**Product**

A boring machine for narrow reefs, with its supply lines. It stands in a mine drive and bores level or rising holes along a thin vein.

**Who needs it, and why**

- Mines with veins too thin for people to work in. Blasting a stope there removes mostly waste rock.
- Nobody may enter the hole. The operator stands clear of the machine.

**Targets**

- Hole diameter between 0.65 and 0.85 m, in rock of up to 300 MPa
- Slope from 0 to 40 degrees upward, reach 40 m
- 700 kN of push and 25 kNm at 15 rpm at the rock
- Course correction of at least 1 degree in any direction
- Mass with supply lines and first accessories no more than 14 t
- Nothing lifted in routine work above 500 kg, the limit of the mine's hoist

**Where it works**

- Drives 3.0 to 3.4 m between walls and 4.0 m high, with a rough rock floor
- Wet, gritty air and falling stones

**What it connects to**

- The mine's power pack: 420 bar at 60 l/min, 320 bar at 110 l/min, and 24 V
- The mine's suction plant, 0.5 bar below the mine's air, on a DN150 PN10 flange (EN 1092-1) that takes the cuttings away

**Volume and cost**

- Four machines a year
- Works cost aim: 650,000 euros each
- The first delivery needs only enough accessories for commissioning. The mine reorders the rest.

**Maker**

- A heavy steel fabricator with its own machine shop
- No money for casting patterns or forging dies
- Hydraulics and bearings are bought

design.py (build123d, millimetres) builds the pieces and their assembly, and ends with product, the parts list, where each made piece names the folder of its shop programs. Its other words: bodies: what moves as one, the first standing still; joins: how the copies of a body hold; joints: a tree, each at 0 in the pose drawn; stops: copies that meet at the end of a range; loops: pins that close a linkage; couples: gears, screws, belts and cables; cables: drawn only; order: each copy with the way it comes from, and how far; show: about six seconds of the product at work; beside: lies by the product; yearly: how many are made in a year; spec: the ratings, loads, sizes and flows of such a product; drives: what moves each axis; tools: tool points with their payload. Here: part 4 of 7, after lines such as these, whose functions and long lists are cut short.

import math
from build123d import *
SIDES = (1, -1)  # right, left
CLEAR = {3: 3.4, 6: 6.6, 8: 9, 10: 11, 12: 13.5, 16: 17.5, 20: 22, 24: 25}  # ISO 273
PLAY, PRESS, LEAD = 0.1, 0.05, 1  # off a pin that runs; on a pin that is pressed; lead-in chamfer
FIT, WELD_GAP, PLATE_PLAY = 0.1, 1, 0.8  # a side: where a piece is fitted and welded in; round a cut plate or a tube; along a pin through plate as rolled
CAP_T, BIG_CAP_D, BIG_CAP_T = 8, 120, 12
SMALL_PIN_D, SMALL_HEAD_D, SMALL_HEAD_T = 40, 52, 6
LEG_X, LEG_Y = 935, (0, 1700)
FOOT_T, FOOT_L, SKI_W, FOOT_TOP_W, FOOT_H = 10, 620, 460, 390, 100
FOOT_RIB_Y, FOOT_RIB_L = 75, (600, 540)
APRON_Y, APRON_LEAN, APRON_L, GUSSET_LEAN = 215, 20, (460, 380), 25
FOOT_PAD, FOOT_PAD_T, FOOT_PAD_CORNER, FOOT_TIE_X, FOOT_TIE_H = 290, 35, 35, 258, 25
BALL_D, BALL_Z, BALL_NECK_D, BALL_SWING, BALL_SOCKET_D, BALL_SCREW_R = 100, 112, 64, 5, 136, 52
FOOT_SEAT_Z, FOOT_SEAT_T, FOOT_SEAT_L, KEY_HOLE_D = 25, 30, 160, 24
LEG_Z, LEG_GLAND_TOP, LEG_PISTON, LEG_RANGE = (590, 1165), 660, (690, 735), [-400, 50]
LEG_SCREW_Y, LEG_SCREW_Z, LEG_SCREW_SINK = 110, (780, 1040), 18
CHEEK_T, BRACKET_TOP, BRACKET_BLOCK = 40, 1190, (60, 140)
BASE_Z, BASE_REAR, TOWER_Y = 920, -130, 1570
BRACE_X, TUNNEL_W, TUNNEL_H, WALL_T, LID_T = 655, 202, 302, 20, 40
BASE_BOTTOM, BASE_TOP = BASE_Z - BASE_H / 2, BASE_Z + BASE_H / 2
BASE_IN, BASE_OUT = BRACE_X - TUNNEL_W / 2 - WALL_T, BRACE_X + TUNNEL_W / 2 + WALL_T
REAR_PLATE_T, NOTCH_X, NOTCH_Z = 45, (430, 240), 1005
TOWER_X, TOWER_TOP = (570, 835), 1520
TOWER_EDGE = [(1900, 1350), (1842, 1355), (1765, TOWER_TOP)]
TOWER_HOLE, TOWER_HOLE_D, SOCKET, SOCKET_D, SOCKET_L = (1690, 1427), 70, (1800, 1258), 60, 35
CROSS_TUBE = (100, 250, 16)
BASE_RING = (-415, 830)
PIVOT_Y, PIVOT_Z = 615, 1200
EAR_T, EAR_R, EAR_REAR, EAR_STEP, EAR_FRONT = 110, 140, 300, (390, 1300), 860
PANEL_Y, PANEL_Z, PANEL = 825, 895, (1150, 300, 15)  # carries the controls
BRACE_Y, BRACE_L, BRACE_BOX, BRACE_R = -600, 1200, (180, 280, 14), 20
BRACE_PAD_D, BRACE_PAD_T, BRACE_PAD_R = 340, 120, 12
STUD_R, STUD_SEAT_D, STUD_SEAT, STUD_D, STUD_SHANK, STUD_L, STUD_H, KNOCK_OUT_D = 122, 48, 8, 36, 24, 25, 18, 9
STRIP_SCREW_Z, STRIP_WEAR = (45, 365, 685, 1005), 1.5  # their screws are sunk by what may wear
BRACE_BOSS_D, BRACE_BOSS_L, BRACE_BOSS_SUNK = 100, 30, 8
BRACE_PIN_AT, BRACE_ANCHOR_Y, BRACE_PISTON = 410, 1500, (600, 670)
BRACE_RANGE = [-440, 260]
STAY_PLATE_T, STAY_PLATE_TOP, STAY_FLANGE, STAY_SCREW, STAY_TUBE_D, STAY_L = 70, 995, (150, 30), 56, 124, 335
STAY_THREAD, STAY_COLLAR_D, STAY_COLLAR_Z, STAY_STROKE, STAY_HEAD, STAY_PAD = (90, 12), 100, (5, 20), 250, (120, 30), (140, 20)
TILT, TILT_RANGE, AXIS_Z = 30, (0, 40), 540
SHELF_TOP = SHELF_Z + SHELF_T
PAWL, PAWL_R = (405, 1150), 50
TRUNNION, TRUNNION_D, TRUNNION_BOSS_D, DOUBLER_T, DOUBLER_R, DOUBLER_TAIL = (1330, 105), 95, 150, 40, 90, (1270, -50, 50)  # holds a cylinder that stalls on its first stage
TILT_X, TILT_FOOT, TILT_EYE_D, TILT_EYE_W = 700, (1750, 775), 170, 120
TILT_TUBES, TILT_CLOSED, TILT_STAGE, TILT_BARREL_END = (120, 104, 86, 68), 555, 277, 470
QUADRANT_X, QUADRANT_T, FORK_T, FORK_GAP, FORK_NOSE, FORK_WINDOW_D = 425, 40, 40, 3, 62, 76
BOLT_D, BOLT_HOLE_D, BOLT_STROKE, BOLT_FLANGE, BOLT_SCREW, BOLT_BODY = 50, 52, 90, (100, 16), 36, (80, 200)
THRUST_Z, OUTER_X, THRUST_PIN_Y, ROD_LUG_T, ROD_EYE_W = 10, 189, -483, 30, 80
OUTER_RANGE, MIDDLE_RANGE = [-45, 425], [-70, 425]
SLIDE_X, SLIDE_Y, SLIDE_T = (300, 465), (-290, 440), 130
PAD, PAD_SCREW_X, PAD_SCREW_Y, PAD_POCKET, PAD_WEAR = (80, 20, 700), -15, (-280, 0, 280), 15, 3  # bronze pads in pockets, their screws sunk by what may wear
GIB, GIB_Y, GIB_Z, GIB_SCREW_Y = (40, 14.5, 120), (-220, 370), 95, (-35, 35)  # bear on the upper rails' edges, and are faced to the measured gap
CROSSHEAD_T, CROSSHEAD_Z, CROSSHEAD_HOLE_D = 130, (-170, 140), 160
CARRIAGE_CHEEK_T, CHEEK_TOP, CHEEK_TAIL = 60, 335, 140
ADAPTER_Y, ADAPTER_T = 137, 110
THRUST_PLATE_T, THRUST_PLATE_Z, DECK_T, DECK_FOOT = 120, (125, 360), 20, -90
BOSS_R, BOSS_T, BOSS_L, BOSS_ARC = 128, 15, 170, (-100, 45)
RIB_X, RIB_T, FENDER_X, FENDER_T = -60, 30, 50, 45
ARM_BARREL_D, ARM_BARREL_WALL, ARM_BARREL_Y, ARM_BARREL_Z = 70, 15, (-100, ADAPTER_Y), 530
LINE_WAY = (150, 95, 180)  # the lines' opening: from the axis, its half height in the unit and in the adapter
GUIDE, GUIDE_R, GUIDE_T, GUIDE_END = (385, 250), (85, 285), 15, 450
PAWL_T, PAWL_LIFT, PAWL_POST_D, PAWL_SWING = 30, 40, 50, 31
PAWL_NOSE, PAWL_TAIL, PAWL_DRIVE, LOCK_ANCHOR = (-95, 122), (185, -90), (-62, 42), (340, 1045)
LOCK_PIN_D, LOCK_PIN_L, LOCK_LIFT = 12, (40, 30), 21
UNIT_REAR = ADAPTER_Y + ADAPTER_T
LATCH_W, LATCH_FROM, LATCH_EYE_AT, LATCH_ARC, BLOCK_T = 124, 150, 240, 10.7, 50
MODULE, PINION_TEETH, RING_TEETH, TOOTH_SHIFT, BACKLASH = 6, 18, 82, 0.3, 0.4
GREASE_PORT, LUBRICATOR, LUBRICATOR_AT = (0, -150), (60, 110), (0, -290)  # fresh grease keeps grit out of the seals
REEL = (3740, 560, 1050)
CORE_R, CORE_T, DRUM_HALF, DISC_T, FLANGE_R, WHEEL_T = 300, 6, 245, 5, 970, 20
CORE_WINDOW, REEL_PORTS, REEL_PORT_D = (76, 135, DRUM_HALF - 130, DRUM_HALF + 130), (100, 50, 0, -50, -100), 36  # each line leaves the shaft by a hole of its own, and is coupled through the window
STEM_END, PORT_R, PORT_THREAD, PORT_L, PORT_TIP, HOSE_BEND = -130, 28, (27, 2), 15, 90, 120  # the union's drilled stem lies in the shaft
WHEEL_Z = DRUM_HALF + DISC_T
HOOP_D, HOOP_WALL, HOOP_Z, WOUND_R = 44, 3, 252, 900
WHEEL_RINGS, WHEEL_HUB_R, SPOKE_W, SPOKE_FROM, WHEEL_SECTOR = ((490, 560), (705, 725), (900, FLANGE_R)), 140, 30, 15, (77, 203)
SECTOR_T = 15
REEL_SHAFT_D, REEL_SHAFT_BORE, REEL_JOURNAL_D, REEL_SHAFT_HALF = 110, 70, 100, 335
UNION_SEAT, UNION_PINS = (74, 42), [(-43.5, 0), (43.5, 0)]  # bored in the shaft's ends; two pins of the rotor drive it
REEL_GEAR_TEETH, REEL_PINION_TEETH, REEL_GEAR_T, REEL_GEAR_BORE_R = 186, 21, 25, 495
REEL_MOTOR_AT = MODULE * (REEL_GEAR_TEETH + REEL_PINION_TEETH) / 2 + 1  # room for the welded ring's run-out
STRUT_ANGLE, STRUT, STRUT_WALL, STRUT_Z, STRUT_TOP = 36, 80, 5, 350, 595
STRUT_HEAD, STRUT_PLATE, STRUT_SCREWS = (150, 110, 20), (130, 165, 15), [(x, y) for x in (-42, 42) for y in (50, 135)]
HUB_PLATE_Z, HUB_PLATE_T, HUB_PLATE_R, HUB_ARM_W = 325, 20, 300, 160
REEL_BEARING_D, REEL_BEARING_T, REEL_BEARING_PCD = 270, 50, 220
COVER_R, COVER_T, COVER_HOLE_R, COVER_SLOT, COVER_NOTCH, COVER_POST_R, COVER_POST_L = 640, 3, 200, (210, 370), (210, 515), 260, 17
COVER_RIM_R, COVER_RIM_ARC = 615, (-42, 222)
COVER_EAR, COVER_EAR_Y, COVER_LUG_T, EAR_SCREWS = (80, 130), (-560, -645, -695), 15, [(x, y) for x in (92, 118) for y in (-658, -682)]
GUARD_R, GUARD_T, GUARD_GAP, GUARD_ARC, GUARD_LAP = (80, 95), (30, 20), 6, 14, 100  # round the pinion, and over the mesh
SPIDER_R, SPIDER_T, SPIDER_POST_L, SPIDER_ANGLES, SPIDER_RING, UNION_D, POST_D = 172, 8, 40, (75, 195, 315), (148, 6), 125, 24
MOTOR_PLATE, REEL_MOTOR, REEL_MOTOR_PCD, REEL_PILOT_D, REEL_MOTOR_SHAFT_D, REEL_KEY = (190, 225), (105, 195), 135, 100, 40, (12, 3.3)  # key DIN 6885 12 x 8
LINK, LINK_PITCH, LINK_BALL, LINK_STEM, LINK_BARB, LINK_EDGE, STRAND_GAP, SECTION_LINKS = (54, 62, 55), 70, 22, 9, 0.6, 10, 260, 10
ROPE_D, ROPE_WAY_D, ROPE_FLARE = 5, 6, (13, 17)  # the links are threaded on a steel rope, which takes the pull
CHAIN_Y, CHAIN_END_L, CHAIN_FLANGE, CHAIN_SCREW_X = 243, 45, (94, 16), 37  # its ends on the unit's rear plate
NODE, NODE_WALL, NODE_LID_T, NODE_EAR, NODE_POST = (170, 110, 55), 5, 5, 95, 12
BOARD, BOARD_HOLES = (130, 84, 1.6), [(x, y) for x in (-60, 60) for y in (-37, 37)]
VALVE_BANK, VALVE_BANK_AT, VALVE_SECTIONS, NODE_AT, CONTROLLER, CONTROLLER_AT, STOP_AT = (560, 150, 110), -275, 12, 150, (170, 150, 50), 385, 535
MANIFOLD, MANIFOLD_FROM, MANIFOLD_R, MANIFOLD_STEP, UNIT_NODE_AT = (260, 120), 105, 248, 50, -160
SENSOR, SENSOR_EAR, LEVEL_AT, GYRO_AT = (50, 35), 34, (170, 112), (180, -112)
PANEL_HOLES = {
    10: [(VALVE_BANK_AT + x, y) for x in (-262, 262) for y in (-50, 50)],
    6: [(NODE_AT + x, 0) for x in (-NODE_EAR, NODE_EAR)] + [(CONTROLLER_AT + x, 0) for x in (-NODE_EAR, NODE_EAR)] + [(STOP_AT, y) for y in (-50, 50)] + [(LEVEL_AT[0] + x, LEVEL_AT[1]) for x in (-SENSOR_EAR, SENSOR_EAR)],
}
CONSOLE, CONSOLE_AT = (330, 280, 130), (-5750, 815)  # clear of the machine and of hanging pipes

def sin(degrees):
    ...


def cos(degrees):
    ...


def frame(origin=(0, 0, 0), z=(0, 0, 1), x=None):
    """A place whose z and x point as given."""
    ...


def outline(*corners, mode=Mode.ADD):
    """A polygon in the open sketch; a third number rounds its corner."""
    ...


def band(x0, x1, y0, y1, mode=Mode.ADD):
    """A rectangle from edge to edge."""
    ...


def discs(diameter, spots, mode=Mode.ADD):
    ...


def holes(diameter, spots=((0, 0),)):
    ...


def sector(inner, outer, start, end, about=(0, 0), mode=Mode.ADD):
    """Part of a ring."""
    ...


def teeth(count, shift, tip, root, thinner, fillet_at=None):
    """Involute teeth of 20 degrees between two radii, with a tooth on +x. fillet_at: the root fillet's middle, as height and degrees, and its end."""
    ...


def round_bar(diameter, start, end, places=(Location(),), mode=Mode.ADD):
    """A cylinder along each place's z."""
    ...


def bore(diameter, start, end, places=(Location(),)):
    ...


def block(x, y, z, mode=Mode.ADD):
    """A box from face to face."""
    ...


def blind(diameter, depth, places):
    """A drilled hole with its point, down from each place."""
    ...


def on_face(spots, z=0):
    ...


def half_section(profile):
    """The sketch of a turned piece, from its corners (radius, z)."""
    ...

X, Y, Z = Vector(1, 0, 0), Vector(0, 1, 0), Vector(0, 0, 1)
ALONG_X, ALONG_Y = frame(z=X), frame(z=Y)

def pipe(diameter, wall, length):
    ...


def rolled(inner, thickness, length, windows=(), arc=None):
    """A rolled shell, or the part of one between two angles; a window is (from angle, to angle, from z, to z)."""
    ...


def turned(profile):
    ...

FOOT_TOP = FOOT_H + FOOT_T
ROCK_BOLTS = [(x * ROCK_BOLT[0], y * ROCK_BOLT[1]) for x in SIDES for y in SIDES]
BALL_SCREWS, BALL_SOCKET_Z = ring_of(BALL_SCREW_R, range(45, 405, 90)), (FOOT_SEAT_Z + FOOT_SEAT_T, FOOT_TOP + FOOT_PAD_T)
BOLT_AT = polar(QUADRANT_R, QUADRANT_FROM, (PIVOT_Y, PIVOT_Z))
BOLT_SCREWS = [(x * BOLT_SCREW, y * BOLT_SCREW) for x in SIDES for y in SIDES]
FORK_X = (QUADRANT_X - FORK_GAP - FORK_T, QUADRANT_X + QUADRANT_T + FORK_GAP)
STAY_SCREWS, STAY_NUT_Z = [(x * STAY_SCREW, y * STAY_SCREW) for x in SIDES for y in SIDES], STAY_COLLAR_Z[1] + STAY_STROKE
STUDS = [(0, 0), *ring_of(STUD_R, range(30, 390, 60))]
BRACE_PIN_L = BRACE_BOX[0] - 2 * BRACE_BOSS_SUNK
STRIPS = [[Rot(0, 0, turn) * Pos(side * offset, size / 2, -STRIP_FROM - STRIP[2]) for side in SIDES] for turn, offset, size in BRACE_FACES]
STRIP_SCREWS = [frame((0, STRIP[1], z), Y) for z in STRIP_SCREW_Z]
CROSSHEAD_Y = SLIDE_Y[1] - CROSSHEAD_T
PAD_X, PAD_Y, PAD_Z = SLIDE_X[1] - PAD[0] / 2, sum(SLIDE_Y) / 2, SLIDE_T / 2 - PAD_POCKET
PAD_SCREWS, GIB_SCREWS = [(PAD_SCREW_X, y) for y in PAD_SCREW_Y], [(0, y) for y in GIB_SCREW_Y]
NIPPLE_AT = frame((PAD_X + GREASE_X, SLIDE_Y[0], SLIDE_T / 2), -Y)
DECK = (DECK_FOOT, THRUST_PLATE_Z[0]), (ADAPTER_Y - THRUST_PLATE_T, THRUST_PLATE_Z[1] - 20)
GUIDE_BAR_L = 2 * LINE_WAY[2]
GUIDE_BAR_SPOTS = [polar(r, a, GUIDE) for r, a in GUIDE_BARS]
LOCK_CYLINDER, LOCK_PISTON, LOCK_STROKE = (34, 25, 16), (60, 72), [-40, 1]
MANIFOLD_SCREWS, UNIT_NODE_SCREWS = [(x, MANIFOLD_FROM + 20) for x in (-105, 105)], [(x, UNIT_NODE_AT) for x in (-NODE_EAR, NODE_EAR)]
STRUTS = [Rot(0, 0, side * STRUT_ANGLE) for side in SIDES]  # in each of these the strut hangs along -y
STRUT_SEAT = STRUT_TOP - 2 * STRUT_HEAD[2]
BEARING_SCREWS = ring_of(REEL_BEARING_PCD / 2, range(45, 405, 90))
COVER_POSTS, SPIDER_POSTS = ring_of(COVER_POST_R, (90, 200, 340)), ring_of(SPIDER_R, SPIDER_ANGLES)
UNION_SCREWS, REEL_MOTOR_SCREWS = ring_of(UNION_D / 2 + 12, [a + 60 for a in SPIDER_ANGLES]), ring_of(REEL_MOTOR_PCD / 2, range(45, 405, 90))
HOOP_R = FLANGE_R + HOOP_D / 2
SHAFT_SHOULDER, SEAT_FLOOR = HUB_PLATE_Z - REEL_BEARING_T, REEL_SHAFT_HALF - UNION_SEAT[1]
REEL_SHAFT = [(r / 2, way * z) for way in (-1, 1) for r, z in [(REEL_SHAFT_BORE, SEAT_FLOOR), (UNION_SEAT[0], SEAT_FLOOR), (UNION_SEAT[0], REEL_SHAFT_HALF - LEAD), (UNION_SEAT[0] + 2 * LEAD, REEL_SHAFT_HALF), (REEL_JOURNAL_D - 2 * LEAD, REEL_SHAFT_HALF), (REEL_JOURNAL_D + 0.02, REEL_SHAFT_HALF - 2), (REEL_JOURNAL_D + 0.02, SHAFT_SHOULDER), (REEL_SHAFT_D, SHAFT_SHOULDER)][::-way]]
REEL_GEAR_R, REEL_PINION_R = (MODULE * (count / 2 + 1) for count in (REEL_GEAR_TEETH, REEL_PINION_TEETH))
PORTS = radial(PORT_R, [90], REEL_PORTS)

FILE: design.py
def guard(inner, thickness):
    """A ring about the pinion, with two horns that follow the gear from that radius outward."""
    with BuildPart() as plate:
        with BuildSketch():
            gear = (0, REEL_MOTOR_AT)
            Circle(GUARD_R[1])
            sector(inner - 5, REEL_GEAR_R + GUARD_GAP + 20, 270 - GUARD_ARC, 270 + GUARD_ARC, gear)
            holes(2 * inner, [gear])
            holes(2 * GUARD_R[0])
        extrude(amount=thickness)
    return plate.part


def make_guard_rim():
    return guard(REEL_GEAR_R + GUARD_GAP, GUARD_T[0])


def make_guard_plate():
    return guard(REEL_GEAR_R - GUARD_LAP, GUARD_T[1])


def make_hub_plate():
    with BuildPart() as plate:
        with BuildSketch():
            Circle(HUB_PLATE_R)
            with Locations(*STRUTS):
                band(-HUB_ARM_W / 2, HUB_ARM_W / 2, -STRUT_SEAT, 0)
                holes(16, [(x, y - STRUT_SEAT) for x, y in STRUT_SCREWS])
            holes(UNION_D + 10)
            holes(16, BEARING_SCREWS)
            holes(10, COVER_POSTS + SPIDER_POSTS)
        extrude(amount=HUB_PLATE_T)
    return plate.part


def make_reel_cover():
    with BuildPart() as cover:
        with BuildSketch():
            Circle(COVER_RIM_R + 2)
            sector(COVER_HOLE_R, COVER_R, 270 - STRUT_ANGLE, 270 + STRUT_ANGLE)
            holes(2 * COVER_HOLE_R)
            holes(CLEAR[10], COVER_POSTS)
            for turns, (width, inner) in ((STRUTS, COVER_SLOT), ([Rot()], COVER_NOTCH)):
                with Locations(*turns):
                    outline((-width / 2, -COVER_R - 10), (width / 2, -COVER_R - 10), (width / 2, -inner, 20), (-width / 2, -inner, 20), mode=Mode.SUBTRACT)
            (near, far), (root, neck, tip) = COVER_EAR, COVER_EAR_Y
            ear = [(COVER_SLOT[0] / 2, root), (COVER_SLOT[0] / 2, neck + 25), (near, neck), (near, tip), (far, tip), (far, root)]
            for side, turn in zip(SIDES, STRUTS):
                with Locations(turn):
                    outline(*[(side * x, y) for x, y in ear][::side])
                    holes(CLEAR[6], [(side * x, y) for x, y in EAR_SCREWS])
        extrude(amount=COVER_T)
    return cover.part


def make_cover_lug():
    """Stands out from a strut, and carries an ear of the cover."""
    with BuildPart() as lug:
        with BuildSketch():
            band(STRUT / 2, COVER_EAR[1], COVER_EAR_Y[2], COVER_EAR_Y[1])
            holes(6, EAR_SCREWS)
        extrude(amount=COVER_LUG_T)
    return lug.part


def hoop(radius, degrees):
    with BuildPart() as tube:
        with BuildSketch(Plane.XZ):
            discs(HOOP_D, [(radius, 0)])
            holes(HOOP_D - 2 * HOOP_WALL, [(radius, 0)])
        revolve(axis=Axis.Z, revolution_arc=degrees)
    return tube.part


def make_cover_rim():
    return hoop(COVER_RIM_R, COVER_RIM_ARC[1] - COVER_RIM_ARC[0])


def make_cover_post():
    return pipe(POST_D, (POST_D - CLEAR[10]) / 2, COVER_POST_L)


def make_spider_post():
    return pipe(POST_D, (POST_D - CLEAR[10]) / 2, SPIDER_POST_L)


def make_spider():
    """Keeps the rotary union's housing from turning."""
    with BuildPart() as spider:
        with BuildSketch():
            Circle(SPIDER_RING[0] + 10)
            holes(2 * SPIDER_RING[0] - 4)
            Circle(UNION_D / 2 + 24)
            with Locations(*(Rot(0, 0, a) for a in SPIDER_ANGLES)):
                outline((0, -23), (SPIDER_R + 18, -23, 6), (SPIDER_R + 18, 23, 6), (0, 23))
            holes(UNION_D + 1)
            holes(CLEAR[10], SPIDER_POSTS)
            holes(CLEAR[8], UNION_SCREWS)
        extrude(amount=SPIDER_T)
    return spider.part


def make_drum_core():
    return rolled(CORE_R, CORE_T, 2 * DRUM_HALF, [CORE_WINDOW])


def make_drum_disc():
    with BuildPart() as disc:
        with BuildSketch():
            Circle(FLANGE_R)
            holes(REEL_SHAFT_D + 2 * FIT)
        extrude(amount=DISC_T)
    return disc.part


def make_spoke_wheel():
    with BuildPart() as wheel:
        with BuildSketch():
            for inner, outer in WHEEL_RINGS[::-1]:
                Circle(outer)
                holes(2 * inner)
            Circle(WHEEL_HUB_R)
            for angle in range(SPOKE_FROM, 360, 30):
                with Locations(Rot(0, 0, angle)):
                    inner, outer = (0 if angle % 60 == SPOKE_FROM else WHEEL_RINGS[0][0] + 5), WHEEL_RINGS[2 if angle in (225, 255) else 1][0] + 5
                    if angle % 60 == SPOKE_FROM or angle < 270 and angle > 45:
                        band(inner, outer, -SPOKE_W / 2, SPOKE_W / 2)
            sector(WHEEL_RINGS[1][0] - WELD_GAP, WHEEL_RINGS[1][1] + 5, WHEEL_SECTOR[0] - 0.1, WHEEL_SECTOR[1] + 0.1, mode=Mode.SUBTRACT)
            holes(REEL_SHAFT_D + 2 * FIT)
        extrude(amount=WHEEL_T)
    return wheel.part


def make_sector_plate():
    """Fills a third of the wheel's outer bay."""
    with BuildPart() as plate:
        with BuildSketch():
            sector(WHEEL_RINGS[1][0], WHEEL_RINGS[2][0] - WELD_GAP, *WHEEL_SECTOR)
        extrude(amount=SECTOR_T)
    return plate.part


def make_half_hoop():
    return hoop(HOOP_R, 180)


def make_reel_shaft():
    with BuildPart() as shaft:
        revolve(half_section(REEL_SHAFT), Axis.Z)
        bore(REEL_PORT_D, -PORT_R, REEL_SHAFT_D, PORTS)
        blind(CLEAR[6], 12, on_face(UNION_PINS, REEL_SHAFT_HALF))
    return shaft.part


def make_reel_gear():
    with BuildPart() as gear:
        with BuildSketch():
            add(teeth(REEL_GEAR_TEETH, 0, REEL_GEAR_R, REEL_GEAR_R - 2.25 * MODULE, BACKLASH))
            holes(2 * REEL_GEAR_BORE_R)
        extrude(amount=REEL_GEAR_T)
    return gear.part


def make_reel_pinion():
    with BuildPart() as pinion:
        with BuildSketch():
            add(teeth(REEL_PINION_TEETH, 0, REEL_PINION_R, REEL_PINION_R - 2.25 * MODULE, BACKLASH, (1.1, 0.65, 2.2)))
            holes(REEL_MOTOR_SHAFT_D)
            band(0, REEL_MOTOR_SHAFT_D / 2 + REEL_KEY[1], -REEL_KEY[0] / 2, REEL_KEY[0] / 2, Mode.SUBTRACT)
        extrude(amount=REEL_GEAR_T)
    return pinion.part


def make_reel_motor():
    with BuildPart() as motor:
        with BuildSketch():
            RectangleRounded(130, 130, 22)
            holes(CLEAR[12], REEL_MOTOR_SCREWS)
        extrude(amount=16)
        round_bar(REEL_PILOT_D, -HUB_PLATE_T, 0)
        round_bar(REEL_MOTOR[0] - 10, 0, REEL_MOTOR[1] - 80)
        round_bar(REEL_MOTOR[0], REEL_MOTOR[1] - 80, REEL_MOTOR[1])
        fillet(motor.edges().sort_by(Axis.Z)[-1], 6)
        bore(REEL_MOTOR_SHAFT_D + 10 + PLAY, -HUB_PLATE_T, 50)
    return motor.part


REEL_PINION_AT = WHEEL_Z + WHEEL_T + 5 - HUB_PLATE_Z - HUB_PLATE_T


def make_reel_motor_shaft():
    with BuildPart() as shaft:
        round_bar(REEL_MOTOR_SHAFT_D + 10, REEL_PINION_AT + REEL_GEAR_T, 49.5)
        round_bar(REEL_MOTOR_SHAFT_D + PRESS, REEL_PINION_AT, REEL_PINION_AT + REEL_GEAR_T)
        block((0, REEL_MOTOR_SHAFT_D / 2 + REEL_KEY[1] - 0.3), ((PLAY - REEL_KEY[0]) / 2, (REEL_KEY[0] - PLAY) / 2), (REEL_PINION_AT + 2, REEL_PINION_AT + REEL_GEAR_T))
    return shaft.part


def make_reel_bearing_housing():
    with BuildPart() as housing:
        revolve(half_section([(60.05, -REEL_BEARING_T + 2), (88, -REEL_BEARING_T + 2), (92, -20), (REEL_BEARING_D / 2, -20), (REEL_BEARING_D / 2, 0), (60.05, 0), (60.05, -15), (68.05, -25), (60.05, -35)]), Axis.Z)
        bore(CLEAR[16], -20, 0, on_face(BEARING_SCREWS))
    return housing.part


def make_reel_bearing_ring():
    return turned([(REEL_JOURNAL_D / 2, -REEL_BEARING_T), (60, -REEL_BEARING_T), (60, -35), (68, -25), (60, -15), (60, 0), (REEL_JOURNAL_D / 2, 0)])


SPIDER_Z = HUB_PLATE_Z + HUB_PLATE_T + SPIDER_POST_L


def make_union_housing():
    with BuildPart() as housing:
        round_bar(UNION_D, SPIDER_Z, SPIDER_Z + 105)
        fillet(housing.edges().sort_by(Axis.Z)[-1], 10)
        round_bar(UNION_D + 48, SPIDER_Z - 16, SPIDER_Z)
        bore(REEL_JOURNAL_D - 20 + PLAY, SPIDER_Z - 16, SPIDER_Z + 85)
        bore(8, SPIDER_Z - 16, SPIDER_Z, on_face(UNION_SCREWS))
    return housing.part


def make_union_rotor():
    """Its stem has a drilled passage to each of four threaded ports, and one for the slip rings' leads. Each port has a full flat seat to ISO 9974."""
    with BuildPart() as rotor:
        round_bar(REEL_SHAFT_BORE - 2, STEM_END, REEL_SHAFT_HALF)
        round_bar(UNION_SEAT[0] - PLAY, SEAT_FLOOR + 2, REEL_SHAFT_HALF)
        round_bar(6, -10, 0, on_face(UNION_PINS, REEL_SHAFT_HALF))
        round_bar(REEL_JOURNAL_D, REEL_SHAFT_HALF, SPIDER_Z - 16.5)
        round_bar(REEL_JOURNAL_D - 20, REEL_SHAFT_HALF, SPIDER_Z + 84.5)
        bore(REEL_PORT_D, 0, REEL_SHAFT_BORE, PORTS)
        bore(PORT_THREAD[0], -PORT_L - 4, 0, PORTS[:-1])
    return rotor.part


def make_port_adapter():
    """Reaches through the shaft's wall; a hose is coupled to its cone."""
    with BuildPart() as adapter:
        tip = PORT_TIP - PORT_R
        round_bar(PORT_THREAD[0], -PORT_L, 0)
        round_bar(REEL_PORT_D - 4, 0, tip - 15)
        with BuildSketch(Plane.XY.offset(tip - 30)):
            RegularPolygon(18, 6, major_radius=False)
        extrude(amount=15)
        round_bar(30, 0, tip)
        bore(16, -PORT_L, tip)
    return adapter.part


def rope_way(start, ball):
    """It flares in the ball, where the rope bends."""
    bore(ROPE_WAY_D, start, ball)
    with Locations((0, 0, ball + LINK_BALL / 2)):
        Cone(ROPE_WAY_D / 2, *ROPE_FLARE, align=(Align.CENTER, Align.CENTER, Align.MAX), mode=Mode.SUBTRACT)


def make_chain_link():
    """Its socket is at the origin, its ball one pitch along z."""
    with BuildPart() as piece:
        block((-LINK[0] / 2, LINK[0] / 2), (-LINK[1] / 2, LINK[1] / 2), (-16, LINK[2] - 16))
        chamfer(piece.edges().filter_by(Axis.Z, reverse=True), LINK_EDGE)
        round_bar(LINK_STEM, 20, LINK_PITCH)
        with Locations((0, 0, LINK_PITCH)):
            Sphere(LINK_BALL / 2)
        Sphere(LINK_BALL / 2 + PLAY, mode=Mode.SUBTRACT)
        round_bar(LINK_BALL - 2 * LINK_BARB, -17, 0, mode=Mode.SUBTRACT)  # the ball snaps through this mouth
        with Locations((0, 0, -4)):
            Cone(24, LINK_BALL / 2 - LINK_BARB - 0.3, 13, align=(Align.CENTER, Align.CENTER, Align.MAX), mode=Mode.SUBTRACT)
        rope_way(0, LINK_PITCH)
    return piece.part


def make_chain_end():
    """The rope is swaged into it; its flange lies on the unit's rear plate."""
    with BuildPart() as piece:
        block((-CHAIN_FLANGE[0] / 2, CHAIN_FLANGE[0] / 2), (-LINK[1] / 2, LINK[1] / 2), (0, CHAIN_FLANGE[1]))
        round_bar(LINK_STEM, 0, CHAIN_END_L)
        with Locations((0, 0, CHAIN_END_L)):
            Sphere(LINK_BALL / 2)
        rope_way(CHAIN_FLANGE[1], CHAIN_END_L)
        bore(CLEAR[10], 0, CHAIN_FLANGE[1], on_face([(side * CHAIN_SCREW_X, 0) for side in SIDES]))
    return piece.part


# ---------------------------------------------------------------- controls

NODE_LID_SCREWS = [(x * (NODE[0] / 2 - 7), y * (NODE[1] / 2 - 7)) for x in SIDES for y in SIDES]


def make_board():
    with BuildPart() as board:
        with BuildSketch():
            Rectangle(*BOARD[:2])
            holes(3.2, BOARD_HOLES)
        extrude(amount=BOARD[2])
    return board.part


def make_node_box():
    """Die-cast box with two ears, four posts and four M12 sockets."""
    with BuildPart() as box:
        with BuildSketch():
            RectangleRounded(*NODE[:2], 8)
        extrude(amount=NODE[2])
        with BuildSketch(Plane.XY.offset(NODE_WALL)):
            RectangleRounded(NODE[0] - 2 * NODE_WALL, NODE[1] - 2 * NODE_WALL, 3)
            holes(14, NODE_LID_SCREWS)
        extrude(amount=NODE[2], mode=Mode.SUBTRACT)
        block((-NODE_EAR - 10, NODE_EAR + 10), (-20, 20), (0, NODE_WALL))
        bore(CLEAR[6], 0, NODE_WALL, on_face([(side * NODE_EAR, 0) for side in SIDES]))
        round_bar(8, NODE_WALL, NODE_POST, on_face(BOARD_HOLES))
        bore(3, -8, 0, on_face(BOARD_HOLES, NODE_POST))
        bore(6, -16, 0, on_face(NODE_LID_SCREWS, NODE[2]))
        round_bar(16, 0, 12, [frame((side * NODE[0] / 2, y, 36), (side, 0, 0)) for side in SIDES for y in (-24, 24)])
    return box.part


def make_node_lid():
    with BuildPart() as lid:
        with BuildSketch():
            RectangleRounded(*NODE[:2], 8)
            holes(CLEAR[6], NODE_LID_SCREWS)
        extrude(amount=NODE_LID_T)
    return lid.part


VALVE_X = [(k - (VALVE_SECTIONS - 1) / 2) * 42 for k in range(VALVE_SECTIONS)]


def make_valve_bank():
    with BuildPart() as bank:
        block((-VALVE_BANK[0] / 2, VALVE_BANK[0] / 2), (-VALVE_BANK[1] / 2, VALVE_BANK[1] / 2), (0, 20))
        for x in VALVE_X:
            block((x - 20, x + 20), (-VALVE_BANK[1] / 2, VALVE_BANK[1] / 2), (20, VALVE_BANK[2]))
            block((x - 18, x + 18), (VALVE_BANK[1] / 2, VALVE_BANK[1] / 2 + 55), (35, 90))  # the section's bus actuator
        bore(CLEAR[10], 0, 20, on_face([(x - VALVE_BANK_AT, y) for x, y in PANEL_HOLES[10]]))
    return bank.part


def make_controller():
    with BuildPart() as unit:
        with BuildSketch():
            RectangleRounded(*CONTROLLER[:2], 10)
        extrude(amount=CONTROLLER[2])
        block((-NODE_EAR - 10, NODE_EAR + 10), (-20, 20), (0, NODE_WALL))
        bore(CLEAR[6], 0, NODE_WALL, on_face([(side * NODE_EAR, 0) for side in SIDES]))
        round_bar(12, 0, 55, [frame((50, CONTROLLER[1] / 2, 30), (0, 1, 0))])  # aerial
    return unit.part


def make_stop_box():
    with BuildPart() as box:
        with BuildSketch():
            RectangleRounded(68, 68, 6)
        extrude(amount=55)
        block((-15, 15), (-58, 58), (0, NODE_WALL))
        bore(CLEAR[6], 0, NODE_WALL, on_face([(0, side * 50) for side in SIDES]))
        bore(22, 35, 55)
    return box.part


def make_stop_button():
    return turned([(0, 41), (10.95, 41), (10.95, 70), (20, 70), (20, 88, 9), (0, 88)])


def make_manifold():
    """Shares the oil among the motors, and carries the two steering valves. The hoses' nuts lie in its step."""
    with BuildPart() as manifold:
        with BuildSketch():
            band(-MANIFOLD[0] / 2, MANIFOLD[0] / 2, MANIFOLD_FROM, MANIFOLD_R + 1)
            Circle(MANIFOLD_R, mode=Mode.INTERSECT)
        extrude(amount=MANIFOLD[1])
        block((-MANIFOLD[0], MANIFOLD[0]), (LINE_WAY[0], MANIFOLD_R), (0, MANIFOLD_STEP), Mode.SUBTRACT)
        bore(CLEAR[10], 0, MANIFOLD[1], on_face(MANIFOLD_SCREWS))
        bore(18, 60, MANIFOLD[1], on_face(MANIFOLD_SCREWS))
        for x in (-55, 55):
            block((x - 23, x + 23), (MANIFOLD_FROM + 60, MANIFOLD_FROM + 107), (MANIFOLD[1], MANIFOLD[1] + 60))
    return manifold.part


def make_sensor():
    """An inclinometer or a gyro, on the bus."""
    with BuildPart() as sensor:
        with BuildSketch():
            RectangleRounded(SENSOR[0], SENSOR[0], 5)
        extrude(amount=SENSOR[1])
        block((-SENSOR_EAR - 8, SENSOR_EAR + 8), (-10, 10), (0, NODE_WALL))
        bore(CLEAR[6], 0, NODE_WALL, on_face([(side * SENSOR_EAR, 0) for side in SIDES]))
    return sensor.part


def make_lubricator():
    (diameter, height), stud = LUBRICATOR, 14
    return turned([(0, -stud), (5, -stud), (5, 0), (diameter / 2, 0), (diameter / 2, height - 20), (8, height), (0, height)])


def make_console():
    """The radio console's case, with a raised rim round its controls."""
    with BuildPart() as console:
        with BuildSketch():
            RectangleRounded(*CONSOLE[:2], 10)
        extrude(amount=CONSOLE[2])
        block((15 - CONSOLE[0] / 2, CONSOLE[0] / 2 - 15), (15 - CONSOLE[1] / 2, CONSOLE[1] / 2 - 15), (CONSOLE[2] - 12, CONSOLE[2]), Mode.SUBTRACT)
    return console.part


def make_console_controls():
    with BuildPart() as controls:
        deck = CONSOLE[2] - 12
        block((16 - CONSOLE[0] / 2, CONSOLE[0] / 2 - 16), (16 - CONSOLE[1] / 2, CONSOLE[1] / 2 - 16), (deck, deck + 3))
        sticks = on_face([(0, -70), (0, 70)], deck)
        round_bar(44, 0, 18, sticks)
        round_bar(18, 0, 75, sticks)
        round_bar(24, 0, 22, on_face([(105, y) for y in range(-90, 120, 45)], deck))
        round_bar(40, 0, 30, on_face([(-100, 0)], deck))
    return controls.part


# ---------------------------------------------------------------- where the pieces sit, and how they go together

PLACES, BODIES, JOINS, ORDER, JOINTS, STOPS, LOOPS, COUPLES, DRIVEN = {}, {"floor": []}, [], [], [], [], [], [], []


def spot(at, point=(0, 0, 0)):
    return [round(v, 3) for v in (at * Pos(point)).position]


def along(at, way=Z):
    """A direction of a place, seen from outside it."""
    return (at * Pos(way)).position - at.position


def listed(vector):
    return [round(v, 6) for v in vector]


def across(y, thickness, side=1):
    """For a plate drawn in x and z, which lies beyond y; turned over for the left side."""
    return frame((0, y + thickness * (side > 0), 0), -side * Y, side * X)


def beside(side, x, thickness):
    """For a plate drawn in y and z, which lies outside x on that side."""
    return frame((x if side > 0 else -x - thickness, 0, 0), X, Y)


def level(z, thickness, side=1):
    """For a plate drawn in x and y, which lies above z; turned over for the left side."""
    return frame((0, 0, z + thickness * (side < 0)), side * Z, side * X)


def outward(side, x, y, z):
    return frame((side * x, y, z), side * X, side * Y)


def link(start, end, pins):
    """z from one pin to the other, y along the pins."""
    way = Vector(end) - Vector(start)
    return frame(start, way, pins.cross(way))


def joint(name, kind, on, moves, at, span=None, **more):
    """About or along the z of a place."""
    JOINTS.append({"name": name, "type": kind, "on": on, "moves": moves, "at": spot(at), "axis": listed(along(at)), **({"range": span} if span else {}), **more})


def loop(first, second, at, **more):
    LOOPS.append({"between": [first, second], "at": spot(at), "axis": listed(along(at)), **more})


def drive(name, parts, rated, peak, speed, brake=True):
    DRIVEN.append({"joint": name, "by": parts, "rated": rated, "peak": peak, "speed": speed, "brake": brake})


class Group:
    """Pieces that are put together aside. Places and moves are in the group's axes; a move leads from the place outward."""

    def __init__(self, name, body, at=Location(), steps=None):
        self.name, self.body, self.at, self.steps = name, body, at, [] if steps is None else steps

    def copy(self, piece, place=Location(), body=None, **joins):
        PLACES.setdefault(piece, []).append(self.at * place)
        name = f"{piece}-{len(PLACES[piece])}"
        BODIES.setdefault(body or self.body, []).append(name)
        JOINS.extend([name, other, how] for how, others in joins.items() for other in others)
        return name

    def put(self, names, *moves, **more):
        moves = [along(self.at, move) for move in moves]
        way = {"path": [listed(move) for move in moves]} if len(moves) > 1 else {"from": listed(moves[0].normalized()), "travel": round(moves[0].length)} if moves else {}
        self.steps.append({"put": names, **way, **more})
        return names

    def fit(self, piece, place=Location(), *moves, body=None, **joins):
        return self.put([self.copy(piece, place, body, **joins)], *moves)[0]

    def several(self, piece, places, travel, body=None, **joins):
        """Copies that come the same way, along their own z."""
        return self.put([self.copy(piece, place, body, **joins) for place in places], along(places[0], travel * Z))

    def screws(self, piece, places, body=None):
        return self.several(piece, places, int(piece.split("x")[-1]) + 20, body)

    def take(self, group, *moves, **more):
        ORDER.append({"group": group.name, "steps": group.steps})
        self.put([f"@{group.name}"], *moves, **more)

    def cap(self, end, kind="Pin cap", body=None, out=()):
        screw, thickness = {"Small cap": ("Hex screw M8x20", SMALL_HEAD_T), "Pin cap": ("Hex screw M12x30", CAP_T), "Large cap": ("Hex screw M20x45", BIG_CAP_T)}[kind]
        for piece, lift in ((kind, 0), (screw, thickness)):
            self.fit(piece, end * Pos(0, 0, lift), *(out or [along(end, 50 * Z)]), body=body)

    def pin(self, piece, head, grip, kind="Pin cap", body=None, out=((), ())):
        name = self.fit(piece, head, *(out[0] or [along(head, (grip + 10) * Z)]), body=body)
        self.cap(head * frame((0, 0, -grip), -Z), kind, body, out[1])
        return name

    def cylinder(self, kind, name, on, moves, start, end, pins, stroke):
        """A cylinder between two pins, which closes a loop."""
        at = link(start, end, pins)
        joint(f"{name} swivel", "hinge", on, f"{name} barrel", self.at * at * ALONG_Y, [-10, 10])
        joint(f"{name} stroke", "slide", f"{name} barrel", f"{name} rod", self.at * at, stroke)
        loop(f"{name} rod", moves, self.at * frame(end, pins))
        return [self.copy(f"{kind} {part}", at, f"{name} {part}") for part in ("barrel", "rod")]


CRADLE = Location((0, PIVOT_Y, PIVOT_Z), (TILT, 0, 0))
BORE = CRADLE * frame((0, 0, AXIS_Z), Y, Z)
PANEL_AT = frame((-BASE_OUT, PANEL_Y, PANEL_Z), -X, -Y) * Pos(0, 0, PANEL[2])
REEL_SIDES = [frame(REEL, -side * Y, side * X) for side in SIDES]
NAMED = {1: "right", -1: "left"}
EYES = [Rot(0, 0, turn) * Pos(LATCH_EYE_AT, 0) for turn in (0, 180)]
BARS, LATCHES = ("Coupling bar", "Narrow coupling bar"), ("Latch", "Narrow latch")
PUSHED_OUT = {"thrust 1": OUTER_RANGE[1], "thrust 2": MIDDLE_RANGE[1]}  # the front shield has left the seat, and the windows lie at the locks
UNBOLTED = {f"{side} tilt bolt": -BOLT_STROKE for side in NAMED.values()}
STAY_TURNS = round(360 * STAY_STROKE / STAY_THREAD[1])  # in degrees

def base_frame():
    base = Group("base", "base")
    rear = base.fit("Base rear plate", across(BASE_REAR, REAR_PLATE_T))
    towers, ears = [], {}
    for s in SIDES:
        out = 200 * s * X
        inner = base.fit("Beam wall", beside(s, BASE_IN, WALL_T), out, weld=[rear])
        floor = base.fit("Beam floor", Pos(s * BRACE_X, BASE_REAR, BASE_BOTTOM), out, weld=[inner])
        lid = base.fit("Beam lid", Pos(s * BRACE_X, BASE_REAR, BASE_TOP - LID_T), out, weld=[inner])
        outer = base.fit("Beam wall", beside(s, BASE_OUT - WALL_T, WALL_T), out, weld=[floor, lid])
        ears[s] = base.fit("Pivot ear", beside(s, BASE_IN, EAR_T), 200 * Z, weld=[inner, lid])
        wall = base.fit("Tower wall", across(TOWER_Y, WALL_T, s), 200 * Y, weld=[inner, lid, outer])
        towers.append(base.fit("Tower inner side", beside(s, TOWER_X[0], WALL_T), 200 * Y, weld=[wall]))
        side = base.fit("Tower outer side", beside(s, TOWER_X[1] - WALL_T, WALL_T), out, weld=[wall])
        base.fit("Stay plate", across(TOWER_EDGE[0][0], STAY_PLATE_T, s), 200 * Y, weld=[towers[-1], side])
        base.fit("Tower socket", outward(s, TOWER_X[1] - WALL_T, *SOCKET), out, weld=[side])
        for kind, y, root in (("Front", LEG_Y[1], side), ("Rear", LEG_Y[0], outer)):
            cheeks = [base.fit(f"{kind} leg cheek", Pos(s * LEG_X, y) * across(way * LEG_SCREW_Y - CHEEK_T / 2, CHEEK_T, s), out, weld=[root]) for way in SIDES]
        base.fit("Bracket block", Pos(0, LEG_Y[0]) * beside(s, BASE_OUT, BRACKET_BLOCK[0]), 200 * Z, weld=[*cheeks, outer])
    tube = base.fit("Cross tube", frame((-TOWER_X[0], TOWER_Y + WALL_T + CROSS_TUBE[0] / 2, BASE_BOTTOM + CROSS_TUBE[1] / 2), X, Y), 300 * Y, weld=towers)
    base.put([base.copy("Fork cheek", beside(s, x, FORK_T), weld=[tube]) for s in SIDES for x in FORK_X], 400 * Z)
    base.fit("Control panel", PANEL_AT * Pos(0, 0, -PANEL[2]), -100 * X, weld=[outer])
    base.fit("Lashing ring", frame((BASE_RING[0], BASE_REAR, BASE_RING[1]), -Y, X), -100 * Y, weld=[rear])
    return base, ears


def leg(number, side, y):
    name, at = f"leg {number}", Location((side * LEG_X, y, 0), (0, 0, 90 - 90 * side))
    ram, sole = (name, f"foot {number}") if number > 1 else ("floor", "floor")
    foot, unit = Group(f"foot {number}", sole, at), Group(name, "base", at)
    ski = foot.fit("Ski")
    ribs = [foot.fit("Foot rib", Pos(0, 0, FOOT_T) * across(s * FOOT_RIB_Y - FOOT_T / 2, FOOT_T), 100 * Z, weld=[ski]) for s in SIDES]
    foot.fit("Foot seat", Pos(0, 0, FOOT_SEAT_Z), 100 * Z, weld=ribs)
    foot.put([foot.copy("Foot tie", beside(s, FOOT_TIE_X, FOOT_T), weld=ribs) for s in SIDES], 100 * Z)
    posts = foot.several("Bolt post", on_face(ROCK_BOLTS, FOOT_T), 100, weld=[ski])
    lean = [frame((0, s * (APRON_Y - FOOT_T * cos(APRON_LEAN)), FOOT_T), (0, s * cos(APRON_LEAN), sin(APRON_LEAN)), -s * X) for s in SIDES]
    ends = {s: frame((s * (APRON_L[0] / 2 - FOOT_T / cos(GUSSET_LEAN) - WELD_GAP), 0, FOOT_T), (s * cos(GUSSET_LEAN), 0, sin(GUSSET_LEAN)), s * Y) for s in SIDES}
    gussets = [foot.fit("Foot gusset", ends[s] * level(0, FOOT_T, s * way), 100 * Z, weld=[ski, rib]) for way, rib in zip(SIDES, ribs) for s in SIDES]
    aprons = [foot.fit("Foot apron", place, 100 * Z, weld=[ski, *pair]) for place, pair in zip(lean, (gussets[:2], gussets[2:]))]
    top = foot.fit("Foot top", Pos(0, 0, FOOT_H), 100 * Z, weld=ribs + aprons + gussets + posts)
    foot.fit("Foot pad", Pos(0, 0, FOOT_TOP), 100 * Z, weld=[top])
    barrel, rod = unit.copy("Leg barrel"), unit.copy("Leg rod", body=ram)
    unit.put([barrel, unit.copy("Leg valve", weld=[barrel]), rod, unit.copy("Leg socket", body=sole)])  # the valves come screwed to welded ports
    unit.take(foot, -120 * Z)
    unit.several("Socket screw M12x50", [frame((x, y, FOOT_SEAT_Z), -Z) for x, y in BALL_SCREWS], 100, sole)
    bodies, way = (("base", ram), -Z) if number > 1 else ((ram, "base"), Z)
    joint(name, "slide", *bodies, at * frame((0, 0, LEG_PISTON[0]), way), LEG_RANGE)
    if number > 1:
        joint(sole, "ball", ram, sole, at * Pos(0, 0, BALL_Z), [-BALL_SWING, BALL_SWING], slack=True, after={name: -FOOT_H})
    drive(name, [barrel, rod], 350_000, 440_000, 15)
    return unit


def brace(side):
    name = f"{NAMED[side]} brace"
    arm = Group(name, name, frame((side * BRACE_X, BRACE_Y, BASE_Z), -Y, X))
    beam = arm.fit("Brace beam")
    pad = arm.fit("Brace pad", Pos(), 100 * Z, weld=[beam])
    bosses = [arm.fit("Brace boss", outward(s, BRACE_PIN_L / 2 - BRACE_BOSS_L, 0, -BRACE_PIN_AT), 60 * s * X, weld=[beam]) for s in SIDES]
    for pair in STRIPS:
        arm.put([arm.copy("Brace strip", place) for place in pair], along(pair[0], 50 * Y))
        arm.screws("Countersunk screw M8x20", [place * screw * Pos(0, 0, -STRIP_WEAR) for place in pair for screw in STRIP_SCREWS])
    arm.several("Brace stud", on_face(STUDS, BRACE_PAD_T - STUD_SEAT), 60, press=[pad])
    anchor = Location((0, 0, BRACE_Y - BRACE_ANCHOR_Y), (0, 0, 90))
    parts = arm.put([arm.copy("Brace barrel", anchor, "base"), arm.copy("Brace rod", anchor)], -BRACE_L * Z)
    arm.fit("Brace pin", frame((-BRACE_PIN_L / 2, 0, -BRACE_PIN_AT), X), 200 * X, press=bosses)
    joint(name, "slide", "base", name, arm.at, BRACE_RANGE)
    drive(name, parts, 310_000, 390_000, 15)
    return arm


def wall_stay(site, side):
    name, at = f"{NAMED[side]} stay", frame((side * BRACE_X, TOWER_EDGE[0][0] + STAY_PLATE_T, BASE_Z), Y, X)
    parts = site.put([site.copy("Stay housing", at), site.copy("Stay spindle", at, name)], 100 * Y)
    site.screws("Socket screw M12x50", [at * screw for screw in on_face(STAY_SCREWS, STAY_FLANGE[1])])
    joint(name, "screw", "base", name, at, [0, STAY_TURNS], pitch=STAY_THREAD[1], holds_by=parts)


def carriage():
    slide = Group("carriage", "carriage", CRADLE)
    head = slide.fit("Crosshead", across(CROSSHEAD_Y, CROSSHEAD_T))
    plate_y, cheeks = ADAPTER_Y - THRUST_PLATE_T, []
    for s in SIDES:
        beam = slide.fit("Slide beam", level(-SLIDE_T / 2, SLIDE_T, s), 100 * s * X, weld=[head])
        cheeks.append(slide.fit("Carriage cheek", beside(s, SLIDE_X[0], CARRIAGE_CHEEK_T), 300 * Z, weld=[beam, head]))
    plate = slide.fit("Thrust plate", across(plate_y, THRUST_PLATE_T), 300 * Z, weld=cheeks)
    (y0, z0), (y1, z1) = DECK
    slide.fit("Deck", frame((0, y0, z0), (0, z0 - z1, y1 - y0), X), -400 * Y, weld=[*cheeks, plate])
    on_axis = frame((0, 0, AXIS_Z), Y, Z)
    adapter = slide.fit("Adapter", on_axis * Pos(0, 0, ADAPTER_Y), 300 * Y, weld=[plate])
    slide.put([slide.copy(bar, on_axis * eye_at * Pos(0, 0, UNIT_REAR), weld=[adapter]) for bar, eye_at in zip(BARS, EYES)], 80 * Y)
    boss = slide.fit("Outlet boss", on_axis * Pos(0, 0, ADAPTER_Y - BOSS_L), -200 * Y, weld=[adapter])
    slide.fit("Adapter rib", beside(1, RIB_X, RIB_T), 300 * Z, weld=[adapter, boss])
    slide.fit("Fender", beside(1, FENDER_X, FENDER_T), 300 * Z, weld=[adapter, boss])
    arm = slide.fit("Adapter arm", beside(-1, SLIDE_X[0], CARRIAGE_CHEEK_T), -100 * X, weld=[cheeks[1], adapter])
    slide.fit("Arm barrel", frame((-SLIDE_X[0] - CARRIAGE_CHEEK_T / 2, ARM_BARREL_Y[0], ARM_BARREL_Z), Y), -100 * X, weld=[arm, adapter])
    guides = [slide.fit("Guide plate", Pos(0, 0, AXIS_Z + z), 400 * X, weld=[adapter]) for z in (-LINE_WAY[2], LINE_WAY[2] - GUIDE_T)]
    slide.fit("Guide shoe", Pos(*GUIDE, AXIS_Z - LINE_WAY[2] + GUIDE_T), 400 * X, weld=guides)
    slide.several("Guide bar", on_face(GUIDE_BAR_SPOTS, AXIS_Z - LINE_WAY[2]), GUIDE_BAR_L + 20, weld=guides)
    for s in SIDES:
        beam = level(-SLIDE_T / 2, SLIDE_T, s)
        for face in (Rot(), Rot(180, 0, 0)):
            pad = beam * Pos(PAD_X, PAD_Y, SLIDE_T / 2) * face * Pos(0, 0, PAD_Z)
            slide.several("Slide pad", [pad], 30)
            slide.screws("Countersunk screw M10x35", [pad * at for at in on_face(PAD_SCREWS, PAD[1] - PAD_WEAR)])
        gibs = [frame((s * (SLIDE_X[0] + CARRIAGE_CHEEK_T), y, GIB_Z), s * X, Z) for y in GIB_Y]
        slide.several("Gib", gibs, 40)
        slide.screws("Countersunk screw M10x30", [gib * at for gib in gibs for at in on_face(GIB_SCREWS, GIB[1] - PAD_WEAR)])
        slide.several("Grease nipple", [beam * NIPPLE_AT], 20)
    pack = frame((0, 0, THRUST_Z), Y, X)
    outer = [slide.copy("Outer rod", pack * Pos(s * OUTER_X, 0, THRUST_PIN_Y), "cradle") for s in SIDES]
    barrels, middle = slide.copy("Thrust barrels", pack, "thrust pack"), slide.copy("Middle rod", pack)
    slide.put([barrels, slide.copy("Thrust web", pack, "thrust pack", weld=[barrels]), middle, *outer], -800 * Y)
    slide.several("Rod nut", [pack * Pos(0, 0, SLIDE_Y[1])], 80)
    joint("thrust 1", "slide", "cradle", "thrust pack", CRADLE * pack, OUTER_RANGE)
    joint("thrust 2", "slide", "thrust pack", "carriage", CRADLE * pack, MIDDLE_RANGE)
    drive("thrust 1", [outer[0], barrels], 980_000, 1_030_000, 30)  # at 400 and 420 bar; both outer rods push
    drive("thrust 2", [barrels, middle], 980_000, 1_065_000, 30)
    return slide


def string_lock(side, stop):
    name, top = f"{NAMED[side]} lock", SHELF_TOP + PAWL_LIFT
    lock, post = Group(name, name, CRADLE), (side * PAWL[0], PAWL[1])
    drive_at = (post[0] + side * PAWL_DRIVE[0], post[1] + PAWL_DRIVE[1])
    pawl = lock.fit("Pawl", Pos(*post) * level(top, PAWL_T, side))
    STOPS.append({"joint": name, "at": PAWL_SWING, "between": [pawl, stop]})  # the string's weight presses it on this stop, and not on its cylinder
    joint(name, "hinge", "cradle", name, CRADLE * frame((*post, top), side * Z), [0, PAWL_SWING], after=PUSHED_OUT)
    parts = lock.cylinder("Lock", name, "cradle", name, (side * LOCK_ANCHOR[0], LOCK_ANCHOR[1], SHELF_TOP + LOCK_LIFT), (*drive_at, SHELF_TOP + LOCK_LIFT), Z, LOCK_STROKE)
    lock.put(parts, -50 * Z)
    lock.screws("Shoulder screw 12x30", [frame((*drive_at, top), -Z)])
    drive(name, parts, 45, 55, 20)  # at 30 bar, behind a reducing valve
    return lock


def tilt_cylinder(side):
    name = f"{NAMED[side]} tilt"
    eye_at, foot = Vector(spot(CRADLE, (side * TILT_X, *TRUNNION))), Vector(side * TILT_X, *TILT_FOOT)
    unit, out = Group(name, f"{name} barrel", link(eye_at, foot, X)), ((foot - eye_at).length - TILT_CLOSED) / 3
    bodies = [f"{name} {part}" for part in ("barrel", "outer sleeve", "inner sleeve", "rod")]
    parts = [unit.copy(f"Tilt {part}", Pos(0, 0, stage * out), bodies[stage]) for stage, part in enumerate(("barrel", "outer sleeve", "inner sleeve", "rod"))]
    joint(f"{name} swivel", "hinge", "cradle", bodies[0], frame(eye_at, X), [-15, 15])
    for stage in range(3):
        joint(f"{name} stage {stage + 1}", "slide", *bodies[stage:stage + 2], unit.at, [round(-out, 1), round(TILT_STAGE - out, 1)])
    loop(bodies[3], "base", frame(foot, X))
    return [*parts, unit.copy("Tilt eye", weld=parts[:1])]


def tilt_lock(site, side):
    name, at = f"{NAMED[side]} tilt bolt", outward(side, FORK_X[0], *BOLT_AT)
    parts = site.put([site.copy("Bolt housing", at), site.copy("Tilt bolt", at, name)], -150 * side * X)
    site.several("Socket screw M12x50", [at * frame((x, y, -BOLT_FLANGE[1]), -Z) for x, y in BOLT_SCREWS], BOLT_BODY[1] + 60)
    joint(name, "slide", "base", name, at, [-BOLT_STROKE, 0])
    drive(name, parts, 8000, 10_000, 30)  # at 160 bar; it moves only with the thrust off


def sensor(group, piece, at, travel):
    group.several(piece, [at], travel)
    group.several("Socket screw M6x16", [at * Pos(s * SENSOR_EAR, 0, NODE_WALL) for s in SIDES], travel)
